**Kick-off: survey aircraft for our field crews**

Our crews map mines, farms and power lines from sites without a runway. We will build our own aircraft for them: a battery-electric, twin-boom fixed-wing VTOL drone that climbs and lands on lift rotors and cruises on its wing. We need 40 a year.

**Flight**
- Span 2400 mm; take-off mass target 7.5 kg.
- Payload up to 0.5 kg, looking straight down.
- Cruise at 20 m/s for 40 minutes, after two minutes of hover in all and with 20% of the charge left.
- Total lift thrust, with the aircraft held level, at least 1.7 times the weight at full payload.
- Gusts and pull-ups to 3 g; touchdown at 1 m/s.
- Dry, dusty air from -10 to +40 °C.

**Ground handling**
- One person rigs it with hand keys. No packed item may be longer than 1.6 m.
- The crew must be able to cut power to every motor at the aircraft without relying on the autopilot.
- The battery is changed between flights without disturbing other equipment.

**What it must accept**
- Our standard pack: 22.2 V, 12 Ah, 1.6 kg, 71 mm wide, 61 mm high and 182 to 188 mm long.
- Our mapping camera: 160 g, body 56 x 56 x 36 mm, four M3 threads on a 44 mm square in its underside, and a central lens barrel 36 mm in diameter reaching 32 mm below it.

We have a general prototype and small-series workshop with machining, sheet-metal work, woodwork, polymer printing, finishing and electronics assembly. Regular suppliers cover composites, mouldings, castings, circuit boards, drives and standard parts.

**Design reasoning**

Positions are in millimetres: x from the centreline, y aft of the nose, z above the ground.

**1. Size for the real weight**

My mass estimate is 8.6 kg plus 0.45 kg of cables, so 9.05 kg with the camera and 9.4 kg with full payload. I size for 9.4 kg, or 92 N. The wing tapers from 318 to 196 chord: 2.4 m × 0.257 m = 0.62 m². At 20 m/s it needs a lift coefficient of 92 / (245 Pa × 0.62) = 0.61, about half of the 1.2 or so at which such a wing stalls.

**2. Six lift rotors and one pusher**

Tilting rotors could save the pusher drive, about 240 g with its controller, but would add pivots, actuators and flexing power leads, and a jammed tilt could end the flight. I keep lift and cruise apart.

A 16-inch rotor should give 35 N at 7000 rpm. Stations are at y 95, 535 and 1020, and the centre of gravity is near y 629. Held level, six rotors give 2 × (35 + 35 + 19.5) = 179 N, or 1.9 times the weight. Four at the end stations give 121 N, only 1.3 times. Four larger rotors need heavier motors at the boom ends, where they slow pitch control.

Peak torque is 0.7 N m. A 400 rpm/V motor gives 9.55 / 400 × 30 A = 0.72 N m. A rear rotor hovers at about 19.5 N and 0.39 N m, against 0.45 rated. Two 8 × 16 × 5 ball bearings carry each shaft. The pusher's 203 mm pitch at 9000 rpm gives 30 m/s, enough for cruise.

**3. Propellers under the booms**

The middle motor's axis stands 30 ahead of the leading edge, and its top is level with the wing's underside. A propeller on top would strike the wing; moving it forward would overlap the front disc, which is only 34 away. So each shaft runs down through the boom to a folding propeller about 180 above the ground.

The 25 × 23 carbon boom is drilled for these shafts. Bonded 27 mm carbon collars make up for the holes, and aluminium guards keep leads off the shafts. With all three rotors at 35 N, bending falls from 22.2 N m at the front saddle to 8.3 at the rear one. The weakest section is the lead slot between them: 17.9 N m × 13.3 mm / 3460 mm⁴ = 69 MPa nominal at full thrust. The slot's ends raise that, so a slotted boom is to be proof loaded.

**4. Printed skins on carbon tubes**

Laminated skins would be lighter, but the 30 skin pieces are all different and would need moulds for 40 sets a year. I use sintered PA12, with 0.9 mm wing skins and 1.2 mm pod skins. Ribs, servo bays and cable ways come with the skin. The price is mass.

A 20 × 18 main joiner carries the wing. At 3 g, 138 N × 0.55 m = 76 N m; over 270 mm³ that is 280 MPa if it works alone. A 12 mm rear joiner holds the wing's angle. Each outer spar is bonded only near the panel seam, so the nylon can move along it. From 20 to -10 °C, 763 mm × 0.0001/K × 30 K = 2.3 mm; the aileron pin has 4 mm of end room.

**5. Field joints that carry their own wiring**

Outer panels slide 225 onto the main joiner and 175 onto the rear one. One M4 screw locks each, and a floating connector mates at the seam. Panel and boom can travel together. The tail slides over both boom ends onto two more connectors, with two M4 screws. Its fins slope at 50° to a flat top, which ties the booms together.

**6. Control with little slack**

Ailerons and ruddervators turn on 3 mm carbon pins in polymer bushes. Servo arm and horn are both 17 long, so the linkage is a parallelogram. At 20 m/s, with a hinge coefficient of 0.25, an aileron needs 245 × 0.033 × 0.058 × 0.25 = 0.12 N m; its servo is rated at 0.4. The smaller ruddervators use the same servo.

**7. Battery as ballast**

The pack is strapped to a plywood sled between foam-faced cleats 196 apart. The sled slides in through the top hatch and is held by a thumb screw. It can sit 20 forward or 10 aft. Full payload moves the balance aft by 0.34 × 81 / 9.4 = 2.9 mm; 20 of sled travel returns 3.4 mm.

**8. A soft landing gear**

At touchdown the rotors still carry the weight, so the gear only has to stop the sink. Stiff legs of 100 N/mm would give √(100 000 × 9.4) = 970 N at 1 m/s. A 4 mm 7075 bow on four rubber buffers is estimated at 19 N/mm, giving √(19 000 × 9.4) = 423 N. It bolts metal to metal to flanged nuts in a box beam in the belly. The pod's design load is 410 N. Foam noses and tails fair the skid's two cross bars; the rear tail ends 50 ahead of the lens's axis.

**9. Power and stopping**

Peak current is 6 × 30 + 40 = 220 A, behind a 250 A fuse. A latched master switch on the power board is to feed all seven controllers; the model has only the bare board with its three outlet sockets. Arming and stop buttons in the left wing tip will work it without the autopilot. Under the nose a hand would be beside turning blades; at the tip it is 1200 - 425 - 203 = 572 mm clear of the discs. The buttons need three pins at the seam beside the nine for controllers and servos, so its connector has 12. A broken stop lead would not show, so the crew tries the stop before each flight; a break after that stays hidden, so the latch must also watch the lead. Lift controllers sit on finned plates under the wing, in the middle rotors' intake. Phase leads run through the pylons and booms; signal and tail leads share the seam connectors.

**Making 40 sets**

- **PA12 skins, pylons, plugs and caps:** powder printed, with powder outlets in closed flaps, bonded laps at the pod's seams and dowels at the wing's.
- **Motor mounts and boom saddles, 6061:** milled, for accurate tube seats.
- **Guards, hub sleeves and bow nuts, 6061:** turned.
- **Plywood trays and flat aluminium plates:** laser cut. The 7075 bow is also bent, at 20 mm radius; that is tight for 4 mm in T6, so a trial bend comes first; if it cracks, the bow must be bent soft and then hardened.
- **Skid, 6061 square tube:** sawn and drilled.
- **Pushrods, spring steel:** bent wire. **Cooling fins, 3003:** folded strip. **Power board, FR4:** etched and drilled.
- **Bought:** motors, propellers, controllers, servos, carbon tubes, connectors, buffers, foam fairings, avionics and fasteners.

**Assembly and service**

1. Bond the bow nuts into the centre body, slide in the avionics deck, and close the pod with fore body, nose and tail cone.
2. Fit pusher and landing gear, then joiners and inner wing.
3. Build each outer panel on its spar. The buttons are first screwed into tapped holes in the left tip, with epoxy. Bushes and seams cure with the hinge pin in place as a mandrel.
4. Draw looms through the booms, fit the motors, hang the booms in their saddles, plug in the controllers and close the cooling plates.
5. Join the tail in a jig and push it on. Fit the camera and the cover above it, check directions, fit propellers and battery, then close the hatch.

Once its propeller and the lower half of its mount are off, a motor lifts out with the upper half and unplugs at its boom. With the battery out and the deck's leads and two screws undone, the deck slides forward and out through the hatch.

**Check against the brief**

- Span 2400 mm: met, 2 × 1200.
- Mass 7.5 kg: missed, at about 9.05 kg. The printed skins are the main cause: at 1 kg/m² for each mm, those of wing, pod and tail weigh about 1.24 × 0.9 + 0.43 × 1.2 + 0.27 × 0.9 = 1.9 kg. Laminated ones at half that would still leave about 8.1 kg; will the buyer accept 9.05 kg, or 8.1 kg with moulds to pay for?
- Payload 0.5 kg: fits the mount and trim range; flight to be tested.
- Cruise for 40 minutes: missed on paper, and to be tested. Of 266 Wh, hover takes 41 and reserve 53. The remaining 172 Wh allows 258 W; at 60% drive efficiency that asks for a lift-to-drag ratio near 12, or 7.7 N of drag. The wing's lift costs 92² / (π × 245 × 2.4² × 0.8) = 2.4 N. Bare, the two 360 × 20 skid bars would cost about 245 × 0.0144 × 1.5 = 5.3 N and use up the rest; faired, they should cost about 245 × 0.0144 × 0.5 = 1.8 N. That leaves 3.5 N, but the wing's profile takes about 245 × 0.62 × 0.012 = 1.8 N and the six motors with their mounts about 245 × 6 × 0.0034 × 0.6 = 3.0 N, before pod, booms and tail. The whole drag must be worked out and brought down.
- Thrust 1.7 times weight: 1.9 by estimate, or 22 N to spare. The wing over the middle discs takes some of that; the loss must be worked out, and the thrust tested.
- 3 g: joiner and bonded joints to be proof loaded.
- Touchdown at 1 m/s: missed on paper, and to be tested; full payload exceeds the pod's design load by 3%, so the gear's stiffness must be measured and the belly reworked for the load it gives, now put at 423 N.
- Temperature: the hinge pins have enough end room. A ruddervator pin needs 295 × 0.0001 × 30 = 0.9 mm, and sliding play alone would give 0.4 mm; its bore runs 1 mm deeper, which makes 1.4 mm, and a drop of epoxy holds its foot to its set screw. It is to be tested in frost; electronics and dust are to be tested too.
- Packed length 1.6 m: met, 1373 mm for a boom.
- One-person rigging: four M4 screws; to be tested.
- Motor cut without autopilot: the buttons are at the left wing tip, 572 mm clear of the lift rotors' discs, but the switch and latch must still be designed; to be tested.
- Battery change: met, through the top hatch. With the plug, hatch screw and thumb screw undone, the sled slides 110 forward from under the deck and lifts out.
- Pack and camera: both fit, and the foam is compressed at both pack lengths, with 180 between its free faces; 6.5 stay free between straps and deck. The 36 mm barrel ends just above a 42 mm belly window; the view past its edge, and past the rear bar's tail 141 below the lens, is to be worked out from the sensor's size and tested. If either shows, the window must grow or the bar move.
- 40 a year: no skin moulds needed; printing capacity to be confirmed.

Two weak spots remain. An upright pusher blade clears the ground by 218 - 165 = 53 mm; a hard landing takes about 22 mm of that, and more if the tail dips, so it must park level, which takes a position sensor on its motor and a controller that reads it. With full payload the rear motors draw about 16 A in hover through plugs rated at 15 A, so long hovers are ruled out; these plugs must have a higher rating and still pass the boom's slots.

**Five changes still to make**

The model that follows doesn't have them yet. The rear plugs, the belly, the master switch with its latch, the rest of the cruise drag and the pusher's parking hold up its release, and so does the buyer's answer on mass.

design.py (build123d, millimetres) builds the pieces and their assembly, and ends with product, the parts list, where each made piece names the folder of its shop programs. Its other words: bodies: what moves as one, the first standing still; joins: how the copies of a body hold; joints: a tree, each at 0 in the pose drawn; loops: pins that close a linkage; cables: drawn only; order: each copy with the way it comes from, and how far; show: about six seconds of the product at work; carries: the load of its use; yearly: how many are made in a year; spec: the ratings, loads, sizes and flows of such a product; drives: what moves each axis; tools: tool points with their payload; balances: it walks, flies, swims or balances. Part 1 of 4:

FILE: design.py
"""Twin-boom fixed-wing VTOL drone. x runs along the span (left wing at +x), y aft from the nose, z up."""

from functools import cache
from math import atan, copysign, cos, degrees, exp, hypot, pi, radians, sin, sqrt, tan

from build123d import *


SKIN, POD_SKIN, RIB, END_RIB = 0.9, 1.2, 1.0, 1.5
BOND, SLIDE = 0.3, 0.4  # play on the diameter of bonded and of sliding printed fits

# Pod: y, half width, belly, back
POD_ROWS = [(0, 3, 194, 200), (8, 12, 186, 209), (25, 25, 174, 224), (60, 43, 156, 248), (110, 61, 139, 270),
            (180, 78, 127, 293), (260, 89, 121, 309), (350, 95, 120, 316), (440, 96, 120, 318), (530, 96, 122, 317),
            (620, 91, 128, 310), (700, 82, 141, 299), (780, 64, 161, 281), (850, 38, 184, 258)]
POD_FULLNESS, POD_END = 2.3, POD_ROWS[-1][0]
NOSE_SEAM = 135
FORE_SEAM, CONE_SEAM = 462, 780
FLANGE, SPIGOT, FRAME_DEPTH = 8, 4, 11
HATCH_FRONT = [(55, 270), (76, 255), (101, 237), (122, 231)]  # y, z of the hatch's rim
HATCH_REAR = [(285, 231), (336, 239), (385, 262), (424, 289), (443, 310), (456, 335)]
HATCH_GAP, HATCH_LEDGE, HATCH_LEAN = 0.7, 7, 20.4
HATCH_SCREW_Y, HATCH_SEAT_Z, TONGUE_Y, HATCH_RIBS = 430, 313, 92, (230, 320)
NAIL_NOTCH, NAIL_Y, NAIL_Z = (16, 10), 448, 314.5  # under the hatch's rear rim
LID_Y, LID_WIDE, LID_ROUND, LID_LEDGE = (530, 767), 92, 22, 6  # cover over avionics and payload
LID_SEAT_Z = 282.5
NOSE_Z, SHELF_Z, GNSS_Y, AIRSPEED_Y = 197, 204, 102, 92
STATIC_Y, STATIC_Z, STATIC_HOLE, STATIC_LONG, AIR_TUBE = 120, 199.5, 1.5, 14, 3  # a static port in each flank
AERIAL_X, AERIAL_Y, AERIAL_TOP = 49, 208, 230  # webs for the aerials, far from carbon and power leads
LEAD_CLIPS = [(160, 208), (240, 208), (290, 208), (345, 211), (392, 229)]  # y, z of the clips along each flank
LANE_INSET, CLIP_BORE, CLIP_MOUTH, LEAD_EYE = 15, 7, 1.2, 12  # their lane lies 20 or more outside the way of the battery's sled
PLY, FLOOR_Z, TRAY_Z, DECK_Z, CAMERA_Z = 3, 143, 146, 218, 180  # top of the floors; undersides of the plywood plates
BATTERY, BATTERY_Y = (71, 184, 61), 425
CLEAT, CLEAT_GAP, CLEAT_FOAM = (60, 8, 8), 6, 8
BATTERY_FRONT, BATTERY_END = BATTERY_Y - BATTERY[1] / 2, BATTERY_Y + BATTERY[1] / 2
TRAY_Y, TRAY_HALF, TRAY_TAPER = (BATTERY_FRONT - CLEAT_GAP - CLEAT[1], BATTERY_END + CLEAT_GAP + CLEAT[1]), 46, (8, 20)
STRAP_YS, STRAP_WIDTH, STRAP_SLOT = (BATTERY_Y - 20, BATTERY_Y + 55), 20, 3
TRIM_Y, TRIM_STEPS, TAB_WIDE = TRAY_Y[0] - 50, (-10, 0, 10, 20), 34  # the tray's thumb screw, and its holes in the pull tab
TRACK_Y, TRACK_LEDGE, TRACK_FLARE = (TRIM_Y - 8, TRAY_Y[1] + 12), 6, 8
DECK_Y, DECK_HALF, DECK_FRONT_HALF, DECK_SCREW = (424, 652), 62, 76, (66, 408)
SOCKET, SOCKET_SCREWS = (26, 28, 18), [(x, DECK_Y[0] + 14) for x in (18, -18)]  # for the battery's plug
BOARD, BOARD_Y, BOARD_HOLES, SPACER = (120, 110, 2), 522, (112, 102), 4
INLET, INLET_ROWS, PRESS_PITCH, PRESS_HOLE = (11, -43), 5, 2.54, 1.475  # the battery's screw terminals on their press-fit pins
XT90, XT60, XT_HIGH = (21, 10.2, 11, 5.8), (16, 8.2, 7.2, 4.5), (8, 16, 28)  # long, wide, pitch, hole; top of base, nose and plug
FEED_X, FEED_Y = 28, 40  # keyed sockets on the board: an XT90 for each wing, and an XT60 between them for the cruise motor
FEEDS = [(FEED_X, XT90), (-FEED_X, XT90), (0, XT60)]
PILOT_OUTLET, CAMERA_OUTLET, SERVO_OUTLET, BUTTON_OUTLET = (-54, -8), (-52, 32), (42, 12), (35, 18)  # first pins of its sockets
AUTOPILOT, AUTOPILOT_Y, CRUISE_ESC, CRUISE_ESC_Y, RADIO_X, RADIO_Y = (84, 44, 13), 622, (62, 30, 12), 626, 49, 441
CAMERA_Y, CAMERA_POSTS, CAMERA_HOLES, WINDOW_D = 710, (66, 48), (44, 44), 42  # payload bay, close to the centre of gravity

# Wing: a section after the Clark Y, in per cent of the chord above the flat underside
HALF_SPAN, WING_Z = 1200, 252
WING_NOSE, WING_TAIL, TRAILING_EDGE = (532, 626), (850, 822), 1.0  # y at the centreline and at the tip
FOIL_UPPER = [(0, 3.5), (0.5, 4.7), (1.25, 5.45), (2.5, 6.5), (5, 7.9), (10, 9.6), (15, 10.7), (20, 11.35), (30, 11.7), (40, 11.4),
              (50, 10.5), (60, 9.15), (70, 7.35), (80, 5.2), (90, 2.75), (96, 1.15), (100, 0)]
FOIL_LOWER = [(0.5, 2.45), (1.25, 1.93), (2.5, 1.47), (5, 0.93), (10, 0.42), (15, 0.15), (22, 0)]
PANEL_SEAM, TIP_ROUND = 375, 8
BUTTON_SPOTS, BUTTON_D = [(HALF_SPAN - 5, y, WING_Z + 10.3) for y in (680, 715)], 12  # arming and stop buttons in the left tip, far from the rotors
FAIRING, FAIRING_X, FAIRING_FADE = 20, 90, (11, 6)  # root blend: depth, place, and how fast it fades along span and chord
DOWEL_D, DOWEL_LONG = 4, 10
BONDED_SEAMS = ROOT_SEAM, AILERON_IN, MID_SEAM, AILERON_OUT = 210, 560, 850, 1140
SPAR_Y, SPAR_Z, SPAR_D, SPAR_END = 660, WING_Z + 12.7, 22, 950
JOINER_D, JOINER_END = 20, 600
REAR_Y, REAR_Z, REAR_D, REAR_END = 755, WING_Z + 9.5, 12, 550
DUCT_Y, DUCT_Z, DUCT = 708, WING_Z + 13, (58, 16)  # cable way through the ribs
SPAR_BOND = 20  # each carbon tube is bonded at one station only, so that the nylon can grow and shrink along it
WING_PLUG, PLUG_KEY, PLUG_EARS, PLUG_SCREWS, PLUG_SEAT = (14, 40, 14), 3, (58, 8), 49, (2.5, 4.5)  # ears' depth below the seam
PLUG_FLOAT, PLUG_NOSE, FLOAT_BUSH = 0.6, 5, (2.3, 3.2, 6.4, 0.5)  # the socket's float each way; bore, barrel, flange and its thickness
JOINER_BUSH = (12.05, 14, 8)  # on the rear joiner, each side of the seam, so that the joiner and not the plug takes the shear
LOCK_X, LOCK_Y = PANEL_SEAM + 12, 628
LOCK_TONGUE = (20, 16, 10)
ESC, ESC_X, ESC_PITCH, HEAT_PAD = (50, 19, 8), 515, 20, 0.5
COOLER, COOLER_X, COOLER_HOLES = (110, 70, 1), 500, (100, 54)
FOLD_THICK, FOLD_PITCH, FOLD_HIGH, FOLD_COUNT, FOLD_LONG = 0.3, 4.5, 12, 14, 60  # cooling fins, in the middle rotor's intake
MT30, LEAD_PLUG, BAY_MATE = (9.5, 13, 8, 5), (8, 9, 4), 470  # phase plugs: across, socket, plug, nose; servo plug; where they meet

# Control surfaces; in a hinge's frame x runs along the hinge, y aft, and the horn points to -z
AILERON_Y, AILERON_THROW, RUDDER_THROW = 772, 20, 25
HINGE_D, HINGE_REACH, COVE_GAP, END_GAP = 3, 9, 0.8, 1.5
HINGE_BUSH, HORN_BUSH = (3.15, 4.5, 3), (2.05, 3)  # bore, outside, length
BUSH_LEAD, PIN_POINT = 0.4, (0.6, 4)  # a bush may lean 2.6 degrees on a pin that is 0.05 over size; the pin's tip and its taper's length
AILERON_PLAY, RUDDER_PLAY = 4, 1  # beyond the pins' ends: the nylon shrinks along spar and pins in frost
SERVO, SERVO_Y, SERVO_LUGS = (35, 30, 10), -45, [(-26, -26), (-26, 12)]  # lugs from the shaft
ARM, ARM_THICK, ROD_D, ROD_SIDE, ROD_LEG, ROD_BEND = 17, 2.4, 2, 5.5, 10, 4
BAY, BAY_AT, BAY_RIM, COVER_THICK = (56, 52), (-19, -7), -9.3, 0.8
COVER_HOLES = [(-42.5, -27), (4.5, -27)]
AILERON_HORN, RUDDER_HORN = 245, 55  # along the hinge
AILERON_PIN, RUDDER_PIN = PANEL_SEAM - AILERON_IN + 1, -32  # where the pins begin: drawn out at the panel seam and under the socket
PIN_GRIP, PIN_SCREW = (8, 7), 14  # recess round the aileron pin's end; its set screw from that end

# Booms and lift stations
BOOM_X, BOOM_Z, BOOM_D, BOOM_BORE, BOOM_END = 425, 206, 25, 23, 1432
STATIONS = (95, 535, 1020)
COLLAR_D, COLLAR_BORE, COLLAR_PROUD = 27, BOOM_D + 0.1, 25  # carbon doublers that run through the mounts and make up for the holes
BAND_Y = (274, 320)  # sleeve on the left boom
MOUNT_D, MOUNT_UP, MOUNT_DOWN, MOUNT_PAD, MOUNT_LENGTH, MOUNT_BEVEL = 55, 16, 19, 31, 60, 0.8
BOOM_FRONT = STATIONS[0] - MOUNT_LENGTH / 2
MOUNT_POCKET_D, MOUNT_POCKET, MOUNT_SEAT, MOUNT_DEPTH, MOUNT_CORNER = 51, (26, 24), 6, 14, 4.5  # a cross; the seats at its ends
MOUNT_BORE, CLAMP_GAP, CLAMP_HOLES, CLAMP_HEAD = COLLAR_D + 0.05, 0.25, (34, 32), 6  # seat of the screws below the boom's axis
MOTOR_PCD, LEAD_Y, LEAD_HOLE, LEAD_BORE = 25, 18, 10, 8  # four M3 on the motor makers' 25 mm circle; way for three 16 AWG leads
LEAD_SLOT, LEAD_SLOT_Y, MOTOR_MATE = (19, 11), 20, 48  # each motor's plug lies in the boom, and is drawn up through this slot
MOTOR_D, MOTOR_HIGH, MOTOR_FOOT, SHAFT_END = 54, 28, 3.5, 11
MOTOR_STACK, MOTOR_BOSS, SHAFT_BORE = 9, 4.5, 3
PUSHER_D, PUSHER_HIGH, PUSHER_STACK, PUSHER_LEAD_Y = 42, 36, 20, 15
SHAFT_D, SEAT_D, SEAT_FLAT, GUARD_D, GUARD_BORE, GUARD_HEAD = 8, 6, 2.5, 11, 9, (12.9, 1.5)
HUB_TOP, HUB_HIGH, SLEEVE_LONG, SLEEVE_D, SLEEVE_BORE, STUB_TIP = -MOUNT_DOWN - 2, 10, 10, (14, 12), 6.2, -60
PROP_R, BLADE_PIN, BLADE_Z, BLADE_DROOP, PROP_PITCH = 203, 16, -HUB_HIGH / 2, 3, 137  # 16 x 5.4 inch, folded along the boom
BLADE_CAMBER = 0.05  # 35 N and 0.7 N m at 7000 rpm
END_PLATE, END_HOLES = (28, 28, 2), (12, 12)
BOOM_SLOT, BOOM_KEY, PLUG_BORE = (72, 12), 4, 10  # way for the leads; notch in each end of the boom
PLUG_FLANGE, PLUG_LONG, BUNG_FLANGE, BUNG_LONG = 1, 9, 1.5, 26  # front and rear end of the boom
PYLON_Y, PYLON_WIDE, SADDLE_YS, SADDLE_BOLTS, SADDLE_THREAD = (606, 804), 22, (632, 782), 40, 11
LEG, LEG_KNEE, LEG_DEPTH, LEG_ROUND = 4, 26, 10, 6.5  # of a saddle: thickness, end of the taper, depth in the wing, fillets
CLAMP_BORE, CAP_WIDE, CAP_LONG, CAP_WALL, CAP_EAR, CAP_PIN = BOOM_D + 0.05, 50, 10, 3, 6, (3, 5)
SHELL_R, BOLT_XS = CLAMP_BORE / 2 + CAP_WALL, (SADDLE_BOLTS / 2, -SADDLE_BOLTS / 2)
PUSHER_Z, FIREWALL, FIREWALL_HOLES, PUSHER_R, PUSHER_PITCH, PUSHER_HUB = 218, 2, (42, 42), 165, 203, 10

# Tail; in the fin's frame x runs up the fin from the boom's axis
FIN_SLOPE, FIN_LONG, FIN_NOSE, FIN_TAIL, FIN_THICK = 50, 290, (1362, 1450), (1532, 1568), 0.11
FIN_FOOT, FIN_HEAD, CORNER_R, RUDDER_AT = 24, 274, 25, 0.68
SOCKET_D, SOCKET_Y, SOCKET_LOCK = 30, (1355, 1518), 1414
FIN_BLEND = [(5, 4.4), (10, 2.7), (15, 1.2), (20, 0.3), (FIN_FOOT, 0.02)]  # swell of the section at the foot of the fin
TAIL_PLUG_D, TAIL_PLUG, TAIL_NOSE = 16, (9, 5), (11, 4.5)  # lengths of the connector's halves; the nose that guides them
TAIL_SPAR_D, FIN_SPAR_Y, TOP_SPAR_Y, TOP_SPAR_HALF, TAIL_LEAD_Y = 6, -14.5, 1490, 200, 1445

# Skid
TUBE, TUBE_WALL, TUBE_CORNER, RAIL_X, SKID_Y, CROSS_Y = 20, 1, 2, 190, (420, 748), 614
BAR_FOAM, BAR_TAIL = 18, 36  # fairings of the cross bars: height, clear of the ground, and length of the tail
RAIL_CAP, CORNER_CAP, PLUG_IN, CORNER_SCREW, HEAD_WAY = 20, 2, 18, 9, 8.5
BOW_Y, BOW_Z, BOW_THICK, BOW_WIDE, BOW_TOP, BOW_SLOPE, BOW_BEND = 553, 120, 4, 36, 54, 59, 20
BOW_BOLT_X, BOW_BOLT_YS, BOW_EDGE, BOW_NUT = 30, (542, 582), 7, (7, 14, 1.5)  # the nut's barrel, flange and its thickness
BOW_NUT_THREAD, FOOT_YS, FOOT_EDGE = 12, (524, 628), 9  # the rear foot stands under the centre of gravity
BUFFER, BUFFER_STUD, BUFFER_THREAD = (20, 15), 10, 5  # rubber under each foot lets the bow spread, and damps it
GEAR_FRAME, GEAR_DEPTH, GEAR_FLOOR = 3, 14, 160  # thickness and depth of the frame behind the rear bow nuts, and the top of its web
GEAR_FRAME_Y = BOW_BOLT_YS[1] + (BOW_NUT[1] + GEAR_FRAME + SLIDE) / 2

INSERT_D, PILOT = {3: 4, 4: 5}, {2.2: 1.7, 2.9: 2.3}  # holes for heat-set inserts and for thread-forming screws
SUNK_HEAD = 6.72  # ISO 10642, M3
BOW_BOLTS = [(side * BOW_BOLT_X, y) for side in (1, -1) for y in BOW_BOLT_YS]
MOTOR_HOLES = [(MOTOR_PCD / 2 * cos(a), MOTOR_PCD / 2 * sin(a)) for a in map(radians, (45, 135, 225, 315))]

CUT, KEEP = Mode.SUBTRACT, Mode.INTERSECT
X, Y, Z = Vector(1, 0, 0), Vector(0, 1, 0), Vector(0, 0, 1)
ON_BASE = (Align.CENTER, Align.CENTER, Align.MIN)
WIDE = (-2000, 2000)


# ---------------------------------------------------------------- common features

def block(x, y, z, mode=Mode.ADD, at=Location()):
    """A box between two x, two y and two z."""
    with Locations(at * Pos(min(x), min(y), min(z))):
        Box(abs(x[1] - x[0]), abs(y[1] - y[0]), abs(z[1] - z[0]), align=Align.MIN, mode=mode)


def rounds(starts, way, d, length, mode=Mode.ADD, at=Location()):
    """Pins, bosses or holes, one from each start."""
    with Locations(*[at * Plane(tuple(start), z_dir=way).location for start in starts]):
        Cylinder(d / 2, length, align=ON_BASE, mode=mode)


def lead_ins(starts, way, d, size=0.5, at=Location()):
    """Chamfers at the mouths of holes."""
    with Locations(*[at * Plane(tuple(start), z_dir=way).location * Pos(0, 0, -size) for start in starts]):
        Cone(d / 2 + 2 * size, d / 2 - size, 3 * size, align=ON_BASE, mode=CUT)


def about(middle, size):
    return middle - size / 2, middle + size / 2


def corners(size, x=0, y=0):
    return [(x + i * size[0] / 2, y + j * size[1] / 2) for i in (1, -1) for j in (-1, 1)]


def between(ends, share):
    return ends[0] + (ends[1] - ends[0]) * share


def turned(profile):
    """A round piece about z from its (radius, z) outline."""
    with BuildPart() as piece:
        with BuildSketch(Plane.XZ):
            Polygon(*profile, align=None)
        revolve(axis=Axis.Z)
    return piece.part


def mirrored(part, plane=Plane.YZ):
    with BuildPart() as piece:
        add(part)
        mirror(about=plane, mode=Mode.REPLACE)
    return piece.part


def across(place, flat="yz"):
    """The same place on the other side of the aircraft, for a piece that is symmetric about its own plane flat."""
    plane = Plane(place)
    origin, x, z = (Vector(-v.X, v.Y, v.Z) for v in (plane.origin, plane.x_dir, plane.z_dir))
    return Plane(origin, x_dir=-x if flat == "yz" else x, z_dir=-z if flat == "xy" else z).location


def both(places, flat="yz"):
    """Left places, then the right ones."""
    return [*places, *(across(place, flat) for place in places)]


def facing(point, way):
    return Plane(tuple(point), z_dir=way).location


# ---------------------------------------------------------------- pod

def pod_size(y):
    """Half width, belly and back at y, on smooth curves through the rows."""
    us, u = [sqrt(row[0] + 1) for row in POD_ROWS], sqrt(y + 1)
    k = max(i for i in range(len(us) - 1) if i == 0 or us[i] <= u)
    step = us[k + 1] - us[k]
    t = (u - us[k]) / step

    def rate(i, column):
        a, b = max(i - 1, 0), min(i + 1, len(us) - 1)
        return (POD_ROWS[b][column] - POD_ROWS[a][column]) / (us[b] - us[a])

    return [(1 + 2 * t) * (1 - t) ** 2 * POD_ROWS[k][c] + t * (1 - t) ** 2 * step * rate(k, c)
            + t * t * (3 - 2 * t) * POD_ROWS[k + 1][c] + t * t * (t - 1) * step * rate(k + 1, c) for c in (1, 2, 3)]


def pod_outline(y, inset=0.0):
    """The pod's section at y, inset under the skin."""
    here, next_to = pod_size(y), pod_size(y + 0.5)
    half, belly, back = (a + way * inset * hypot(1, 2 * (b - a)) for a, b, way in zip(here, next_to, (-1, 1, -1)))
    points = []
    for k in range(24):
        across_, down = sin(k * pi / 12), cos(k * pi / 12)
        swell = (abs(across_) ** POD_FULLNESS + abs(down) ** POD_FULLNESS) ** (-1 / POD_FULLNESS)
        points.append(Vector(half * swell * across_, y, (back + belly) / 2 - (back - belly) / 2 * swell * down))
    return Wire([Edge.make_spline(points, periodic=True, parameters=list(range(25)))])


@cache
def pod_body(inset=0.0):
    """The pod's skin, or the surface that lies inset under it."""
    first = 8 if inset > 0 else 0
    ys = [y for y in (0, 3, 8, 15, 25, 40, 60, 85, 115, 150) if y >= first] + list(range(190, POD_END + 1, 44))
    return Solid.make_loft([pod_outline(y, inset) for y in ys])


def pod_plug(y, inset, span):
    """The section at y as a prism over span."""
    return Solid.extrude(Face(pod_outline(y, inset)), Y * (span[1] - span[0])).moved(Pos(0, span[0] - y, 0))


def pod_frame(y, floor=0):
    """A ring frame, with a web up to floor; taken out of the room inside."""
    with BuildPart() as frame:
        block(WIDE, about(y, END_RIB), WIDE)
        add(pod_plug(y, FRAME_DEPTH, about(y, 6)), mode=CUT)
        if floor:
            block(WIDE, about(y, END_RIB), (0, floor))
            rounds([(x, y - 3, floor - 11) for x in (-18, 18)], Y, 11, 6, CUT)
    return frame.part


def gear_frame():
    """Takes the landing load from the keels and the rear bow nuts up the flanks: thick below the deck, with a deep web that sweeps into the ring."""
    half = pod_size(GEAR_FRAME_Y)[0] - GEAR_DEPTH
    with BuildPart() as frame:
        with BuildSketch(Plane.XZ.offset(-GEAR_FRAME_Y)):
            with Locations((0, DECK_Z - 6)):
                Rectangle(240, 120, align=(Align.CENTER, Align.MAX))
                Ellipse(half, DECK_Z - 6 - GEAR_FLOOR, mode=CUT)
        extrude(amount=GEAR_FRAME / 2, both=True)
        add(pod_frame(GEAR_FRAME_Y))
    return frame.part


def pod_joint(y, way, spigot):
    """The flange at a seam: its opening and, on one of the two sections, the spigot that enters the other."""
    if spigot:
        add(pod_plug(y, FLANGE + BOND / 2, sorted((y - way * END_RIB, y + way * SPIGOT))))
    add(pod_plug(y, FLANGE + (END_RIB if spigot else 0), sorted((y - way * (END_RIB + 1), y + way * (SPIGOT + 1)))), mode=CUT)


@cache
def hatch_zone(grow=0.0):
    """All that lies above the hatch's rim, grown outward."""
    front = Edge.make_spline([Vector(0, *p) for p in HATCH_FRONT], tangents=(Vector(0, 1, -0.7), Y))
    rear = Edge.make_spline([Vector(0, *p) for p in HATCH_REAR], tangents=(Y, Vector(0, 0.4, 1)))
    front, rear = ([tuple(e @ (k / 8) - X.cross(e % (k / 8)) * grow)[1:] for k in range(9)] for e in (front, rear))
    with BuildPart() as zone:
        with BuildSketch(Plane.YZ):
            with BuildLine():
                Spline(*front)
                Line(front[-1], rear[0])
                Spline(*rear)
                Polyline(rear[-1], (rear[-1][0], 380), (front[0][0], 380), front[0])
            make_face()
        extrude(amount=120, both=True)
    return zone.part


STATIC_X = pod_size(STATIC_Y)[0] - 2.5  # outer end of a static tube, under the skin


def lane(y, z, side=1):
    """A point of the leads' way along a flank."""
    return Vector(side * (pod_size(y)[0] - LANE_INSET), y, z)


def lead_clips(side):
    """Lugs on a flank, each with an eye that the leads are pressed into from above; taken out of the room inside."""
    with BuildPart() as clips:
        for x, y, z in (lane(y, z, side) for y, z in LEAD_CLIPS):
            with BuildSketch(Plane.XZ.offset(-y)):
                with Locations((x + side * LANE_INSET, z)):
                    SlotCenterToCenter(2 * LANE_INSET, CLIP_BORE + 2.4)
                with Locations((x, z)):
                    Circle(CLIP_BORE / 2, mode=CUT)
                    Rectangle(CLIP_MOUTH, CLIP_BORE, align=(Align.CENTER, Align.MIN), mode=CUT)
            extrude(amount=1.2, both=True)
    return clips.part


def air_inlets(rim=0.0):
    with BuildSketch() as inlets:
        with Locations((0, TRIM_Y + 24)), GridLocations(40, 0, 2, 1):
            SlotOverall(36 + 2 * rim, 10 + 2 * rim, rotation=90)
    return inlets.sketch


def tray_track(span, lipped):
    """Ledges and side guides for the battery tray: flared where it is laid in, lipped where it ends up. Taken out of the room inside."""
    edge, top = TRAY_HALF + SLIDE, TRAY_Z + PLY + SLIDE
    head = ([(edge - TRACK_LEDGE, top), (edge - TRACK_LEDGE, top + 2.4), (edge + RIB, top + 2.4)] if lipped else
            [(edge + TRACK_FLARE, top + TRACK_FLARE), (edge + TRACK_FLARE + 1.4 * RIB, top + TRACK_FLARE), (edge + RIB, top - 0.4 * RIB)])
    with BuildPart() as track:
        with BuildSketch(Plane.XZ.offset(-span[0])):
            Polygon((edge + RIB, TRAY_Z - POD_SKIN), (edge - 2, TRAY_Z - POD_SKIN), (edge - 2, 100), (edge - 2 - RIB, 100),
                    (edge - 2 - RIB, TRAY_Z - POD_SKIN), (edge - TRACK_LEDGE, TRAY_Z - POD_SKIN), (edge - TRACK_LEDGE, TRAY_Z),
                    (edge, TRAY_Z), (edge, top), *head, align=None)
        extrude(amount=span[1] - span[0], dir=Y)
        if lipped:
            with BuildSketch(Plane.YZ):  # lead-in under the lip
                Polygon((span[0], top), (span[0] + 8, top), (span[0], top + 1.5), align=None)
            extrude(amount=edge, dir=X, mode=CUT)
        mirror(about=Plane.YZ)
    return track.part


@cache
def fore_shell():
    """The pod ahead of the wing, with the hatch's opening and the ledge that it lies on."""
    with BuildPart() as ledge:
        add(hatch_zone(HATCH_LEDGE))
        add(pod_body(POD_SKIN + 1.6), mode=CUT)
    with BuildPart() as rebate:
        add(hatch_zone(HATCH_GAP))
        add(pod_body(POD_SKIN + 0.3), mode=CUT)
    with BuildPart() as room:
        add(pod_body(POD_SKIN))
        block(WIDE, (0, FORE_SEAM - END_RIB), WIDE, KEEP)
        add(ledge.part, mode=CUT)
        block(WIDE, about(NOSE_SEAM, 2 * END_RIB), WIDE, CUT)
        block(WIDE, (GNSS_Y - 28, NOSE_SEAM - 8), (SHELF_Z - END_RIB, SHELF_Z), CUT)
        add(pod_frame(TRAY_Y[0] + 16, FLOOR_Z), mode=CUT)
        add(tray_track((TRACK_Y[0], FORE_SEAM - SPIGOT - 1), lipped=False), mode=CUT)
        rounds([(0, TRIM_Y, TRAY_Z)], -Z, 10, 40, CUT)
        block(about(0, 2 * TRAY_HALF - 4), about(TRIM_Y, RIB), (0, FLOOR_Z), CUT)
        extrude(air_inlets(END_RIB), amount=TRAY_Z - 17, mode=CUT)
        for side in (1, -1):
            rounds([(side * (STATIC_X - 8), STATIC_Y, STATIC_Z + 0.5)], X * side, AIR_TUBE + 4, 20, CUT)
            block((side * AERIAL_X, side * 100), (AERIAL_Y, AERIAL_Y + RIB), (0, AERIAL_TOP), CUT)
            rounds([lane(AERIAL_Y, LEAD_CLIPS[0][1], side) - Y], Y, LEAD_EYE, RIB + 2)
            add(lead_clips(side), mode=CUT)
            block((side * (DECK_SCREW[0] - 6), side * 100), about(DECK_SCREW[1], 11), (DECK_Z - 8, DECK_Z), CUT)
            with BuildSketch(Plane.XZ.offset(-DECK_SCREW[1])):
                Polygon((side * (DECK_SCREW[0] + 3), DECK_Z - 6), (side * 100, DECK_Z - 6), (side * 100, DECK_Z - 46), align=None)
            extrude(amount=END_RIB / 2, both=True, mode=CUT)
    with BuildPart() as shell:
        add(pod_body())
        block(WIDE, (-1, FORE_SEAM), WIDE, KEEP)
        add(room.part, mode=CUT)
        add(hatch_zone(-HATCH_LEDGE), mode=CUT)
        add(rebate.part, mode=CUT)
    return shell.part


def make_nose_cap():
    rim = HATCH_FRONT[-1][1]
    with BuildPart() as tie:  # closes the flange under the hatch
        add(pod_body(POD_SKIN + 0.8))
        block(WIDE, (NOSE_SEAM - 4, NOSE_SEAM), (rim - 6, rim + HATCH_LEDGE - 1), KEEP)
    with BuildPart() as cap:
        add(fore_shell())
        block(WIDE, (-1, NOSE_SEAM), WIDE, KEEP)
        pod_joint(NOSE_SEAM, 1, spigot=True)
        add(tie.part)
        block(WIDE, (NOSE_SEAM - 5, NOSE_SEAM + 9), (rim + HATCH_LEDGE - 2, 400), CUT)
        rounds([(0, -1, NOSE_Z)], Y, AIR_TUBE + BOND, 12, CUT)  # pitot port
        for side in (1, -1):
            rounds([(side * STATIC_X, STATIC_Y, STATIC_Z)], -X * side, AIR_TUBE + BOND, 9, CUT)
            rounds([(side * STATIC_X, STATIC_Y, STATIC_Z)], X * side, STATIC_HOLE, 5, CUT)
    return cap.part


def make_fore_body():
    with BuildPart() as body:
        add(fore_shell())
        block(WIDE, (NOSE_SEAM, FORE_SEAM + 1), WIDE, KEEP)
        pod_joint(NOSE_SEAM, -1, spigot=False)
        pod_joint(FORE_SEAM, 1, spigot=False)
        block((-7, 7), (HATCH_SCREW_Y - 6, FORE_SEAM - SPIGOT - 1), (HATCH_SEAT_Z - 8, HATCH_SEAT_Z))  # latch tab
        block(about(0, NAIL_NOTCH[0] + 4), (NAIL_Y - NAIL_NOTCH[1] / 2 - 2, FORE_SEAM - SPIGOT - 1), (HATCH_SEAT_Z - 1, NAIL_Z + 1.3))
        block((-7, 7), (FORE_SEAM - 12, FORE_SEAM - SPIGOT - 1), (HATCH_SEAT_Z, pod_size(FORE_SEAM)[2] - POD_SKIN / 2))
        block((-7, 7), (FORE_SEAM - SPIGOT - 2, FORE_SEAM - 1), (pod_size(FORE_SEAM)[2] - FLANGE + 0.5, HATCH_SEAT_Z + 2))
        with BuildSketch(Plane.XY.offset(NAIL_Z)):
            with Locations((0, NAIL_Y)):
                SlotOverall(*NAIL_NOTCH)
        extrude(amount=10, mode=CUT)
        rounds([(0, HATCH_SCREW_Y, HATCH_SEAT_Z)], -Z, INSERT_D[3], 8, CUT)
        rounds([(0, TRIM_Y, TRAY_Z)], -Z, INSERT_D[4], 11, CUT)
        rounds([(x, DECK_SCREW[1], DECK_Z) for x in (DECK_SCREW[0], -DECK_SCREW[0])], -Z, PILOT[2.9], 8, CUT)
        extrude(air_inlets(), amount=FLOOR_Z, mode=CUT)
    return body.part


def lid_zone(grow=0.0):
    """The pod's back under the avionics cover, grown outward."""
    with BuildPart() as zone:
        with BuildSketch(Plane.XY.offset(SPAR_Z)):
            with Locations((0, between(LID_Y, 0.5))):
                RectangleRounded(LID_WIDE + 2 * grow, LID_Y[1] - LID_Y[0] + 2 * grow, LID_ROUND + grow)
        extrude(amount=80)
    return zone.part


def gear_beam():
    """Keels, floors and bosses: a box beam that takes the landing load from the gear bow to the wing's frame."""
    front, rear = BOW_BOLT_YS
    with BuildPart() as beam:
        with BuildSketch(Plane.XY.offset(FLOOR_Z)):
            with Locations((0, front - 40)):
                Rectangle(2 * BOW_BOLT_X, SPAR_Y - front + 40, align=(Align.CENTER, Align.MIN))
            with Locations(*[(0, y) for y in (front - 20, between(BOW_BOLT_YS, 0.5), rear + 28, rear + 58)]):
                SlotOverall(2 * BOW_BOLT_X - 26, 22, mode=CUT)
        extrude(amount=-POD_SKIN)
        for side in (1, -1):
            block(about(side * BOW_BOLT_X, 2), (FORE_SEAM, SPAR_Y), (0, FLOOR_Z))
        rounds([(x, y, FLOOR_Z) for x, y in BOW_BOLTS], -Z, BOW_NUT[0] + 5, FLOOR_Z - BOW_Z)
        rounds([(x, y, FLOOR_Z) for x, y in BOW_BOLTS], -Z, BOW_NUT[1], 3)
    return beam.part


def make_centre_body():
    tubes = [(SPAR_Y, SPAR_Z, JOINER_D), (REAR_Y, REAR_Z, REAR_D)]
    posts = [(x, y, CAMERA_Z) for x, y in corners(CAMERA_POSTS, 0, CAMERA_Y)]
    with BuildPart() as ledge:
        add(lid_zone(LID_LEDGE / 2))
        add(pod_body(POD_SKIN + 1.6), mode=CUT)
    with BuildPart() as rebate:
        add(lid_zone(HATCH_GAP / 2))
        add(pod_body(POD_SKIN + 0.3), mode=CUT)
    with BuildPart() as opening:
        add(lid_zone(-LID_LEDGE))
        for y, z, d in tubes:
            rounds([(-120, y, z)], X, d + 4, 240, CUT)
    with BuildPart() as room:
        add(pod_body(POD_SKIN))
        block(WIDE, (FORE_SEAM + END_RIB, CONE_SEAM - END_RIB), WIDE, KEEP)
        add(ledge.part, mode=CUT)
        add([pod_frame(BOW_BOLT_YS[0], FLOOR_Z), gear_frame(), pod_frame(SPAR_Y)], mode=CUT)
        add(gear_beam(), mode=CUT)
        add(tray_track((FORE_SEAM + END_RIB + 2, TRACK_Y[1]), lipped=True), mode=CUT)
        for y, z, d in tubes:
            rounds([(-120, y, z)], X, d + 2.6, 240, CUT)
        rounds(posts, -Z, 7, 50, CUT)
        for y in about(CAMERA_Y, CAMERA_POSTS[1]):
            block(WIDE, about(y, RIB), (0, CAMERA_Z - 8), CUT)
        for side in (1, -1):  # rests for the deck, and brackets with the slot for its rear corners
            block((side * (DECK_HALF - 8), side * 100), about(GEAR_FRAME_Y, 4), (DECK_Z - 6, DECK_Z), CUT)
            block((side * (DECK_HALF - 10), side * 100), (DECK_Y[1] - 5, SPAR_Y), (DECK_Z - 2, DECK_Z + PLY + 2.5), CUT)
    with BuildPart() as body:
        add(pod_body())
        block(WIDE, (FORE_SEAM, CONE_SEAM), WIDE, KEEP)
        with BuildSketch(Plane.XY.offset(BOW_Z)):  # pad for the gear bow
            with Locations((0, between(BOW_BOLT_YS, 0.5))):
                RectangleRounded(2 * (BOW_BOLT_X + BOW_EDGE), BOW_BOLT_YS[1] - BOW_BOLT_YS[0] + 2 * BOW_EDGE, BOW_EDGE)
                RectangleRounded(2 * (BOW_BOLT_X - BOW_EDGE), BOW_BOLT_YS[1] - BOW_BOLT_YS[0] - BOW_EDGE, BOW_EDGE, mode=CUT)
        extrude(amount=16)
        add(room.part, mode=CUT)
        add([rebate.part, opening.part], mode=CUT)
        pod_joint(FORE_SEAM, -1, spigot=True)
        pod_joint(CONE_SEAM, 1, spigot=True)
        rounds([(0, REAR_Y, LID_SEAT_Z)], -Z, 8, LID_SEAT_Z - REAR_Z)
        rounds([(0, REAR_Y, LID_SEAT_Z)], -Z, INSERT_D[3], 8, CUT)
        for y, z, d in tubes:
            rounds([(-120, y, z)], X, d + BOND, 240, CUT)
            rounds([(10, y, z)], Z, 3, d / 2 + 2, CUT)  # port for the glue that holds the joiner's middle
        with BuildSketch(Plane.YZ):
            with Locations((DUCT_Y, DUCT_Z)):
                SlotOverall(DUCT[0] - 18, DUCT[1] - 2)
        extrude(amount=120, both=True, mode=CUT)
        with BuildSketch(Plane.YZ):
            mouth, top = DECK_Y[1] - 5, DECK_Z + PLY + SLIDE
            Polygon((mouth, DECK_Z - 1), (mouth + 2, DECK_Z), (DECK_Y[1] + SLIDE, DECK_Z), (DECK_Y[1] + SLIDE, top), (mouth + 2, top),
                    (mouth, top + 1), align=None)
        extrude(amount=DECK_HALF + SLIDE / 2, both=True, mode=CUT)
        rounds([(x, y, BOW_Z) for x, y in BOW_BOLTS], Z, BOW_NUT[0] + BOND, FLOOR_Z - BOW_Z, CUT)
        rounds(posts, -Z, PILOT[2.9], 8, CUT)
        rounds([(0, CAMERA_Y, 100)], Z, WINDOW_D, 60, CUT)  # camera window
    return body.part


def make_avionics_cover():
    """Hooks under the ledge in front, and is screwed at the rear."""
    with BuildPart() as fittings:
        rounds([(0, REAR_Y, LID_SEAT_Z)], Z, 9, 10)
        with BuildSketch(Plane.YZ):
            with Locations((LID_Y[0] + LID_LEDGE, pod_size(LID_Y[0] + LID_LEDGE)[2])):
                Polygon((1, 0), (1, -3.7), (-4, -3.2), (-4, -4.6), (1, -6), (4, -6), (8, 0), align=None)
        extrude(amount=6, both=True)
        add(pod_body(POD_SKIN / 2), mode=KEEP)
    with BuildPart() as cover:
        add(pod_body())
        add(lid_zone(), mode=KEEP)
        add(pod_body(POD_SKIN), mode=CUT)
        add(fittings.part)
        rounds([(0, REAR_Y, LID_SEAT_Z)], Z, 3.4, 9, CUT)
        rounds([(0, REAR_Y, LID_SEAT_Z + 2)], Z, 6.4, 9, CUT)
        rounds([(0, LID_Y[1] + 4, REAR_Z)], Z, 16, 40, CUT)  # nail notch
    return cover.part


def make_tail_cone():
    screws = [(x, POD_END, z) for x, z in corners(FIREWALL_HOLES, 0, PUSHER_Z)]
    with BuildPart() as room:
        add(pod_body(POD_SKIN))
        block(WIDE, (CONE_SEAM + END_RIB, POD_END - 3), WIDE, KEEP)
        rounds(screws, -Y, 9, 9, CUT)
    with BuildPart() as cone:
        add(pod_body())
        block(WIDE, (CONE_SEAM, POD_END + 1), WIDE, KEEP)
        add(room.part, mode=CUT)
        pod_joint(CONE_SEAM, -1, spigot=False)
        rounds([(0, POD_END, PUSHER_Z)], -Y, 48, 4, CUT)
        rounds(screws, -Y, INSERT_D[3], 9, CUT)
        with BuildSketch(Plane.XY.offset(150)):  # cooling air outlets
            with Locations((0, CONE_SEAM + 32)), GridLocations(28, 0, 2, 1):
                SlotOverall(34, 12, rotation=90)
        extrude(amount=40, mode=CUT)
    return cone.part


HATCH_PLACE = Rot(-HATCH_LEAN, 0, 0)  # the hatch is built aslant, as it lies in the powder


def make_hatch():
    tongue_z = pod_size(TONGUE_Y)[2]
    with BuildPart() as ribs:
        for y in HATCH_RIBS:
            add(pod_frame(y))
        add(pod_body(POD_SKIN / 2), mode=KEEP)
        add(hatch_zone(-HATCH_LEDGE - 2), mode=KEEP)
    with BuildPart() as hatch:
        add(pod_body())
        add(hatch_zone(), mode=KEEP)
        add(pod_body(POD_SKIN), mode=CUT)
        add(ribs.part)
        rounds([(0, HATCH_SCREW_Y, HATCH_SEAT_Z)], Z, 10, 4.2)
        rounds([(0, HATCH_SCREW_Y, HATCH_SEAT_Z)], Z, 3.4, 9, CUT)
        rounds([(0, HATCH_SCREW_Y, HATCH_SEAT_Z + 3)], Z, 6.4, 9, CUT)
        with BuildSketch(Plane.YZ):  # tongue under the front ledge
            with Locations((TONGUE_Y, tongue_z)):
                Polygon((-2, -1.8), (-2, -6.5), (-11, -10.5), (-11, -12.5), (1, -8), (1, -0.6), align=None)
        extrude(amount=5, both=True)
    with BuildPart() as aslant:
        add(hatch.part, rotation=(HATCH_LEAN, 0, 0))
    return aslant.part


def make_firewall():
    with BuildPart() as plate:
        with BuildSketch():
            RectangleRounded(FIREWALL_HOLES[0] + 10, FIREWALL_HOLES[1] + 10, 5)
            Circle(5, mode=CUT)
            with Locations(*corners(FIREWALL_HOLES), *MOTOR_HOLES):
                Circle(1.7, mode=CUT)
            with PolarLocations(PUSHER_LEAD_Y, 4):  # leads and cooling air
                Circle(LEAD_HOLE / 2, mode=CUT)
        extrude(amount=FIREWALL)
    return plate.part


def make_battery_tray():
    """A sled: the battery is strapped to it on the bench, and it slides in by its pull tab."""
    (front, rear), tab = TRAY_Y, TRIM_Y + TRIM_STEPS[0] - 7
    half = [(TAB_WIDE / 2 - 8, tab), (TAB_WIDE / 2, front - 20), (TAB_WIDE / 2, front - 8), (TRAY_HALF, front + 4),
            (TRAY_HALF, rear - TRAY_TAPER[1]), (TRAY_HALF - TRAY_TAPER[0], rear)]
    with BuildPart() as tray:
        with BuildSketch() as outline:
            Polygon(*half, *[(-x, y) for x, y in reversed(half)], align=None)
            fillet(outline.vertices(), 4)
            with Locations(*[(side * (BATTERY[0] + STRAP_SLOT) / 2, y) for side in (1, -1) for y in STRAP_YS]):
                Rectangle(STRAP_SLOT, STRAP_WIDTH + SLIDE, mode=CUT)
            with Locations(*[(0, y) for y in (STRAP_YS[0] - 38, between(STRAP_YS, 0.5))]):
                RectangleRounded(54, 46, 8, mode=CUT)
            with Locations((0, STRAP_YS[1] + 23)):
                SlotOverall(54, 18, mode=CUT)
            with Locations((0, front - 13)):
                Circle(9, mode=CUT)
            with Locations(*[(0, TRIM_Y + step) for step in TRIM_STEPS]):
                Circle(2.25, mode=CUT)
        extrude(amount=PLY)
    return tray.part


def make_battery_cleat():
    """The battery is pressed in between the foam pads of two of them, and the straps keep it there."""
    with BuildPart() as cleat:
        with BuildSketch():
            RectangleRounded(*CLEAT[:2], 2)
        extrude(amount=CLEAT[2])
    return cleat.part


def make_avionics_deck():
    (front, rear), (x, y) = DECK_Y, DECK_SCREW
    half = [(x - 10, front), (x - 8, y - 8), (DECK_FRONT_HALF, y - 8), (DECK_FRONT_HALF, RADIO_Y + 15), (DECK_HALF, RADIO_Y + 29),
            (DECK_HALF, rear - 2), (DECK_HALF - 2, rear)]
    with BuildPart() as deck:
        with BuildSketch():
            Polygon(*half, *[(-x, y) for x, y in reversed(half)], align=None)
            with Locations(*corners(BOARD_HOLES, 0, BOARD_Y), *SOCKET_SCREWS, (x, y), (-x, y)):
                Circle(1.7, mode=CUT)
            with Locations((0, BOARD_Y + 12)):  # cools the board, and lets the cruise controller's leads through behind it
                RectangleRounded(BOARD[0] - 26, BOARD[1] + 18, 12, mode=CUT)
        extrude(amount=PLY)
        with Locations(*[facing((x, y, 0), -Z) for x, y in SOCKET_SCREWS]):  # the heads lie flush over the battery
            CounterSinkHole(1.7, SUNK_HEAD / 2, PLY, 90)
    return deck.part


def make_camera_plate():
    with BuildPart() as plate:
        with BuildSketch():
            RectangleRounded(CAMERA_POSTS[0] + 10, CAMERA_POSTS[1] + 12, 6)
            Circle(19, mode=CUT)
            with Locations(*corners(CAMERA_POSTS), *corners(CAMERA_HOLES)):
                Circle(1.7, mode=CUT)
        extrude(amount=PLY)
    return plate.part


def make_power_board():
    with BuildPart() as board:
        with BuildSketch():
            RectangleRounded(*BOARD[:2], 3)
            with Locations(*corners(BOARD_HOLES)):
                Circle(1.6, mode=CUT)
            with Locations(INLET, (-INLET[0], INLET[1])), GridLocations(PRESS_PITCH, PRESS_PITCH, INLET_ROWS, INLET_ROWS):
                Circle(PRESS_HOLE / 2, mode=CUT)
            for x, (_, _, pitch, hole) in FEEDS:
                with Locations((x, FEED_Y)), GridLocations(0, pitch, 1, 2):
                    Circle(hole / 2, mode=CUT)
        extrude(amount=BOARD[2])
    return board.part


# ---------------------------------------------------------------- aerofoils and hinges

def foil(points, steps, inset, heel=None):
    """A closed section from points that run from the upper trailing edge round the nose, then straight to heel; inset gives the room inside."""
    if inset:
        line = Edge.make_spline(points, parameters=steps)
        points = [p + X.cross(line.tangent_at(p)) * inset for p in points]
        keep = slice(1, None if heel else -1)
        points, steps = points[keep], steps[keep]
        heel = heel and Vector(heel.X, points[0].Y, points[-1].Z)
    rim = [points[-1], heel, points[0]] if heel else [points[-1], points[0]]
    return Wire([Edge.make_spline(points, parameters=steps), *map(Edge.make_line, rim, rim[1:])])


def wing_nose(x):
    return between(WING_NOSE, x / HALF_SPAN)


def wing_chord(x):
    return between(WING_TAIL, x / HALF_SPAN) - wing_nose(x)


def wing_depth(x, y):
    at = 100 * (y - wing_nose(x)) / wing_chord(x)
    a, b = next((a, b) for a, b in zip(FOIL_UPPER, FOIL_UPPER[1:]) if b[0] >= at)
    return (between((a[1], b[1]), (at - a[0]) / (b[0] - a[0])) * wing_chord(x) + TRAILING_EDGE * at) / 100


def wing_section(x, inset=0.0, slim=1.0, faired=False):
    """The wing's section at x; slim draws it in toward its chord line, at the tip; faired swells its nose into the pod."""
    short = 2.5 * (1 - slim)
    nose, chord = wing_nose(x) + short, wing_chord(x) - 2 * short

    def point(s, h, edge=0.0):
        return Vector(x, nose + chord * s / 100, WING_Z + (chord * between((FOIL_UPPER[0][1] * (1 - s / 100), h), slim) + edge * s) / 100)

    points = [point(s, h, TRAILING_EDGE) for s, h in reversed(FOIL_UPPER)] + [point(s, h) for s, h in FOIL_LOWER]
    steps = [-sqrt(s) for s, _ in reversed(FOIL_UPPER)] + [sqrt(s) for s, _ in FOIL_LOWER]
    if faired:
        line = Edge.make_spline(points, parameters=steps)
        swells = [FAIRING * (1 - max(step / steps[-1], 0) ** 2) / (1 + exp((x - FAIRING_X) / FAIRING_FADE[0] + step ** 2 / FAIRING_FADE[1]))
                  for step in steps]
        points = [p - X.cross(line.tangent_at(p)) * swell for p, swell in zip(points, swells)]
    return foil(points, steps, inset, heel=point(100, 0))


def wing_body(x0, x1, inset=0.0):
    if x0 < FAIRING_X:
        return Solid.make_loft([wing_section(between((x0, x1), k / 14), inset, faired=True) for k in range(15)])
    return Solid.make_loft([wing_section(x0, inset), wing_section(x1, inset)], ruled=True)


def fin_nose(s):
    return between(FIN_NOSE, s / FIN_LONG)


def fin_chord(s):
    return between(FIN_TAIL, s / FIN_LONG) - fin_nose(s)


def fin_half(s, at):
    """Half thickness of the NACA 0011 section at a share of the chord."""
    shape = 0.2969 * sqrt(at) - 0.126 * at - 0.3516 * at ** 2 + 0.2843 * at ** 3 - 0.1036 * at ** 4
    return 5 * FIN_THICK * fin_chord(s) * shape + TRAILING_EDGE / 2 * at


def fin_section(s, inset=0.0):
    roots = [0.08, 0.18, 0.3, 0.45, 0.6, 0.75, 0.87, 0.965, 1]
    steps = [-r for r in reversed(roots)] + [0] + roots
    return foil([Vector(s, fin_nose(s) + fin_chord(s) * r * r, -copysign(fin_half(s, r * r), r)) for r in steps], steps, inset)


def fin_body(s0, s1, inset=0.0):
    return Solid.make_loft([fin_section(s0, inset), fin_section(s1, inset)], ruled=True)

class Hinge:
    """A hinge line, the half thicknesses of the section at its ends, where on it the horn stands and the pin begins, and the pin's end play."""

    def __init__(self, start, end, halves, lips, horn, first, play=0):
        way = (end - start).normalized()
        self.place = Plane(start, x_dir=way, z_dir=Z - way * way.Z).location
        self.length, self.halves, self.lips, self.first, self.play = (end - start).length, halves, lips, first, play
        self.horn = self.place * Pos(horn, 0, 0)
        self.servo = self.horn * Pos(0, SERVO_Y, 0)

    def zone(self, grow=0.0, cove=False):
        """The round nose and all behind it; a cove has lips that end short of the hinge."""
        upper, lower = self.lips if cove else (0, 0)
        ends = (-20, self.length + 20)
        with BuildPart() as zone:
            with Locations(Plane.YZ.offset(ends[0])):
                Cone(*[between(self.halves, x / self.length) + 0.3 + grow for x in ends], ends[1] - ends[0], align=ON_BASE)
            block(ends, (-upper, 100), (0, 30))
            block(ends, (-lower, 100), (-30, 0))
        return zone.part.moved(self.place)

    def bore(self):
        """Clear of the pin, which bears only in its bushes."""
        rounds([(self.first, 0, 0)], X, HINGE_D + SLIDE, self.length + HINGE_REACH + self.play - self.first, CUT, self.place)

    def bush(self, along, way):
        """Place of a bush whose mouth lies at along; z points into its seat."""
        return self.place * facing((along, 0, 0), X * way)

    def pin_place(self):
        return self.place * facing((self.first, 0, 0), X)


AILERON_HALVES = [wing_depth(x, AILERON_Y) / 2 for x in (AILERON_IN, AILERON_OUT)]
AILERON = Hinge(*[Vector(x, AILERON_Y, WING_Z + h) for x, h in zip((AILERON_IN, AILERON_OUT), AILERON_HALVES)],
                AILERON_HALVES, (4.5, 5.7), AILERON_HORN, AILERON_PIN, AILERON_PLAY)
RUDDER = Hinge(*[Vector(s, fin_nose(s) + RUDDER_AT * fin_chord(s), 0) for s in (FIN_FOOT, FIN_HEAD)],
               [fin_half(s, RUDDER_AT) for s in (FIN_FOOT, FIN_HEAD)], (4.6, 4.6), RUDDER_HORN, RUDDER_PIN, RUDDER_PLAY)


KNUCKLE = (MID_SEAM - 7, MID_SEAM - 1)  # the aileron's middle bearing
THRUST_BOSS = 0.9  # from each end of the ruddervator's hinge
# Bushes in the fixed pieces, then in the flap, from the root outward. They and the seams between them are bonded with a slow epoxy,
# and cure with the pointed pin through them as their mandrel
AILERON_BUSHES = [AILERON.bush(along, way) for along, way in (
    (0, -1), (KNUCKLE[1] - AILERON_IN, -1), (AILERON.length, 1),
    (END_GAP, 1), (KNUCKLE[0] - SLIDE - AILERON_IN, -1), (AILERON.length - END_GAP, -1))]
RUDDER_BUSHES = [RUDDER.bush(along, way) for along, way in (
    (-0.5, -1), (RUDDER.length + 0.5, 1), (THRUST_BOSS, 1), (RUDDER.length - THRUST_BOSS, -1))]


def bush_bosses(*places, mode=CUT):
    """As a rule taken out of the room inside."""
    with Locations(*places):
        Cylinder(HINGE_BUSH[1] / 2 + 1.25, HINGE_BUSH[2] + 1.2, align=ON_BASE, mode=mode)


def bush_seats(*places):
    with Locations(*[place * Pos(0, 0, -1.5) for place in places]):
        Cylinder(HINGE_BUSH[1] / 2 + 0.1, HINGE_BUSH[2] + 1.5, align=ON_BASE, mode=CUT)


def bay_block(hinge, top):
    with BuildPart() as bay:
        with BuildSketch(Plane(hinge.servo * Pos(*BAY_AT, BAY_RIM))):
            RectangleRounded(*BAY, 4)
        extrude(amount=top - BAY_RIM)
    return bay.part


def servo_bay(hinge):
    """The walled pocket of a servo, with bosses for its lugs and cover and a way for its lead."""
    floor = SERVO[2] / 2 + 0.1
    with BuildPart() as pocket:
        with BuildSketch(Plane(hinge.servo * Pos(0, 0, floor))):
            with Locations(BAY_AT):
                RectangleRounded(BAY[0] - 2.4, BAY[1] - 2.4, 2.8)
            with Locations(*[(x + copysign(2, x - BAY_AT[0]), y - 2) for x, y in COVER_HOLES]):
                RectangleRounded(10, 10, 3, mode=CUT)
        extrude(amount=BAY_RIM - floor - 1)
        rounds([(x, y, 1) for x, y in SERVO_LUGS], Z, 6, floor, CUT, hinge.servo)
        rounds([(x, y, 0) for x, y in SERVO_LUGS], Z, PILOT[2.2], 6, at=hinge.servo)
        rounds([(x, y, BAY_RIM - 1) for x, y in COVER_HOLES], Z, PILOT[2.2], 8, at=hinge.servo)
        block(about(BAY_AT[0] - BAY[0] / 2, 7), about(BAY_AT[1] + 5, 18), about(0, 8), at=hinge.servo)
    add(bay_block(hinge, -4))
    add(pocket.part, mode=CUT)


def horn(hinge):
    with BuildSketch(Plane(hinge.horn * Plane.YZ.location)) as outline:
        Polygon((2.5, -5.5), (-2.4, 1.8 - ARM), (2.2, -2 - ARM), (24, -3.8), align=None)
        with Locations((0, -ARM)):
            Circle(3)
            Circle(HORN_BUSH[1] / 2 + 0.1, mode=CUT)
    return Solid.extrude(outline.sketch.face().moved(Pos(Plane(hinge.horn).x_dir * -ARM_THICK / 2)), Plane(hinge.horn).x_dir * ARM_THICK)


def control_surface(hinge, body, x0, x1, ribs, bushes, horned):
    """A hollow flap with ribs, and bosses for its bushes."""
    with BuildPart() as room:
        add(body(x0 + RIB, x1 - RIB, SKIN))
        add(hinge.zone(-SKIN), mode=KEEP)
        for x in ribs:
            block(about(x, RIB), WIDE, WIDE, CUT)
        bush_bosses(*bushes)
        if horned:
            block(about(0, ARM_THICK + 1), WIDE, WIDE, CUT, hinge.horn)
    with BuildPart() as flap:
        add(body(x0, x1))
        add(hinge.zone(), mode=KEEP)
        add(room.part, mode=CUT)
        if horned:
            add(horn(hinge))
        hinge.bore()
        bush_seats(*bushes)
        rounds([(-20, 11, -0.5 * (hinge is AILERON))], X, 4.5, hinge.length + 40, CUT, hinge.place)  # powder escape
    return flap.part


def make_servo_cover():
    with BuildPart() as cover:
        with BuildSketch():
            with Locations(BAY_AT):
                RectangleRounded(*BAY, 4)
            SlotOverall(22, ARM_THICK + 2, rotation=90, mode=CUT)
            with Locations(*COVER_HOLES):
                Circle(1.2, mode=CUT)
        extrude(amount=COVER_THICK / 2, both=True)
    return cover.part


def make_hinge_pin(hinge):
    """Pointed, so that it finds the holes in ribs and bushes."""
    r, long = HINGE_D / 2, hinge.length + HINGE_REACH - hinge.first - SLIDE
    return turned([(0, 0), (r, 0), (r, long - PIN_POINT[1]), (PIN_POINT[0] / 2, long), (0, long)])


def make_pushrod():
    """Both ends are cranked the same way: one enters the servo arm, the other the horn."""
    with BuildPart() as rod:
        with BuildLine():
            FilletPolyline((ROD_SIDE - ROD_LEG, 0), (ROD_SIDE, 0), (ROD_SIDE, -SERVO_Y), (ROD_SIDE - ROD_LEG, -SERVO_Y), radius=ROD_BEND)
        with BuildSketch(Plane.YZ.offset(ROD_SIDE - ROD_LEG)):
            Circle(ROD_D / 2)
        sweep()
    return rod.part


# ---------------------------------------------------------------- wing

def wing_rib(x, thick=RIB):
    """A rib with its cable way and lightening holes; taken out of the room inside."""
    with BuildPart() as rib:
        with BuildSketch(Plane.YZ.offset(x - thick / 2)):
            with Locations((700, WING_Z + 15)):
                Rectangle(400, 60)
            with Locations((DUCT_Y, DUCT_Z if x < AILERON_IN + 1 else WING_Z + wing_depth(x, DUCT_Y) / 2 - 0.5)):
                SlotOverall(DUCT[0], DUCT[1] if x < AILERON_IN + 1 else 11, mode=CUT)
            front, rear = wing_nose(x) + 22, SPAR_Y - 22
            if rear - front > 20:
                with Locations((between((front, rear), 0.5), WING_Z + wing_depth(x, front + 10) / 2 + 1)):
                    SlotOverall(rear - front, min(wing_depth(x, front + 10) - 9, rear - front - 2), mode=CUT)
        extrude(amount=thick)
    return rib.part


def wing_room(x0, x1, ribs):
    """The room in a wing section, divided by its ribs."""
    with BuildPart() as room:
        add(wing_body(x0 - 1, x1 + 1, SKIN))
        add([wing_rib(x) for x in ribs] + [wing_rib(x, 2 * END_RIB) for x in (x0, x1)], mode=CUT)
    return room.part


def dowel_spots(x):
    return [(x, wing_nose(x) + 13, WING_Z + 0.045 * wing_chord(x)), (x, DUCT_Y + 35, WING_Z + (18 if x < PANEL_SEAM else 9))]


def dowel_seats(x, inward):
    """Bosses for the two dowels that line up the sections at a bonded seam."""
    rounds(dowel_spots(x), inward, DOWEL_D + 3, DOWEL_LONG / 2 + 1.5)
    rounds(dowel_spots(x), inward, DOWEL_D + BOND, DOWEL_LONG / 2 + 0.3, CUT)


def joiner_bores(x0, x1):
    rounds([(x0 - 1, SPAR_Y, SPAR_Z)], X, JOINER_D + BOND, x1 - x0 + 2, CUT)
    rounds([(x0 - 1, REAR_Y, REAR_Z)], X, REAR_D + BOND, x1 - x0 + 2, CUT)


def spar_bore(x0, x1):
    rounds([(x0 - 1, SPAR_Y, SPAR_Z)], X, SPAR_D + BOND, x1 - x0 + 2, CUT)


def plug_wall():
    """The wall round a wing plug; taken out of the room inside."""
    block(about(PANEL_SEAM, 2 * WING_PLUG[0] - 8), about(DUCT_Y, PLUG_EARS[0] + 4), about(DUCT_Z, WING_PLUG[2] + 4), CUT)


def wing_plug_outline(play=0.0):
    """In y and z; its two upper corners are cut off as a key."""
    with BuildSketch(Plane.YZ) as outline:
        shell = Rectangle(WING_PLUG[1] + play, WING_PLUG[2] + play)
        chamfer(shell.vertices().group_by(Axis.Y)[-1], PLUG_KEY)
    return outline.sketch


def joiner_bush_seat(way):
    """The bush is bonded in it while the panel is rigged on the joiners."""
    rounds([(PANEL_SEAM, REAR_Y, REAR_Z)], X * way, JOINER_BUSH[1] + BOND, JOINER_BUSH[2], CUT)


def joiner_bush_boss(way):
    """Taken out of the room inside."""
    rounds([(PANEL_SEAM, REAR_Y, REAR_Z)], X * way, JOINER_BUSH[1] + 3, JOINER_BUSH[2] + 1.2, CUT)


def plug_pocket(way, play=BOND):
    """Keyed pocket on one side of the seam, with a seat and a pilot for each of the plug's ears."""
    extrude(wing_plug_outline(play).moved(Pos(PANEL_SEAM, DUCT_Y, DUCT_Z)), amount=WING_PLUG[0], dir=X * way, mode=CUT)
    block((PANEL_SEAM, PANEL_SEAM + way * PLUG_SEAT[1]), about(DUCT_Y, PLUG_EARS[0] + play), about(DUCT_Z, PLUG_EARS[1] + play), CUT)
    rounds([(PANEL_SEAM, y, DUCT_Z) for y in about(DUCT_Y, PLUG_SCREWS)], X * way, PILOT[2.2], WING_PLUG[0], CUT)


@cache
def make_wing_root_left():
    start = 14
    with BuildPart() as room:
        add(wing_room(start, ROOT_SEAM, [140]))
        add(pod_body(-END_RIB), mode=CUT)
    with BuildPart() as wing:
        add(wing_body(start, ROOT_SEAM))
        add(pod_body(-0.1), mode=CUT)
        add(room.part, mode=CUT)
        with BuildSketch(Plane.YZ):
            with Locations((DUCT_Y, DUCT_Z)):
                SlotOverall(DUCT[0] - 18, DUCT[1] - 2)
        extrude(amount=110, mode=CUT)
        joiner_bores(start, ROOT_SEAM)
        dowel_seats(ROOT_SEAM, -X)
    return wing.part
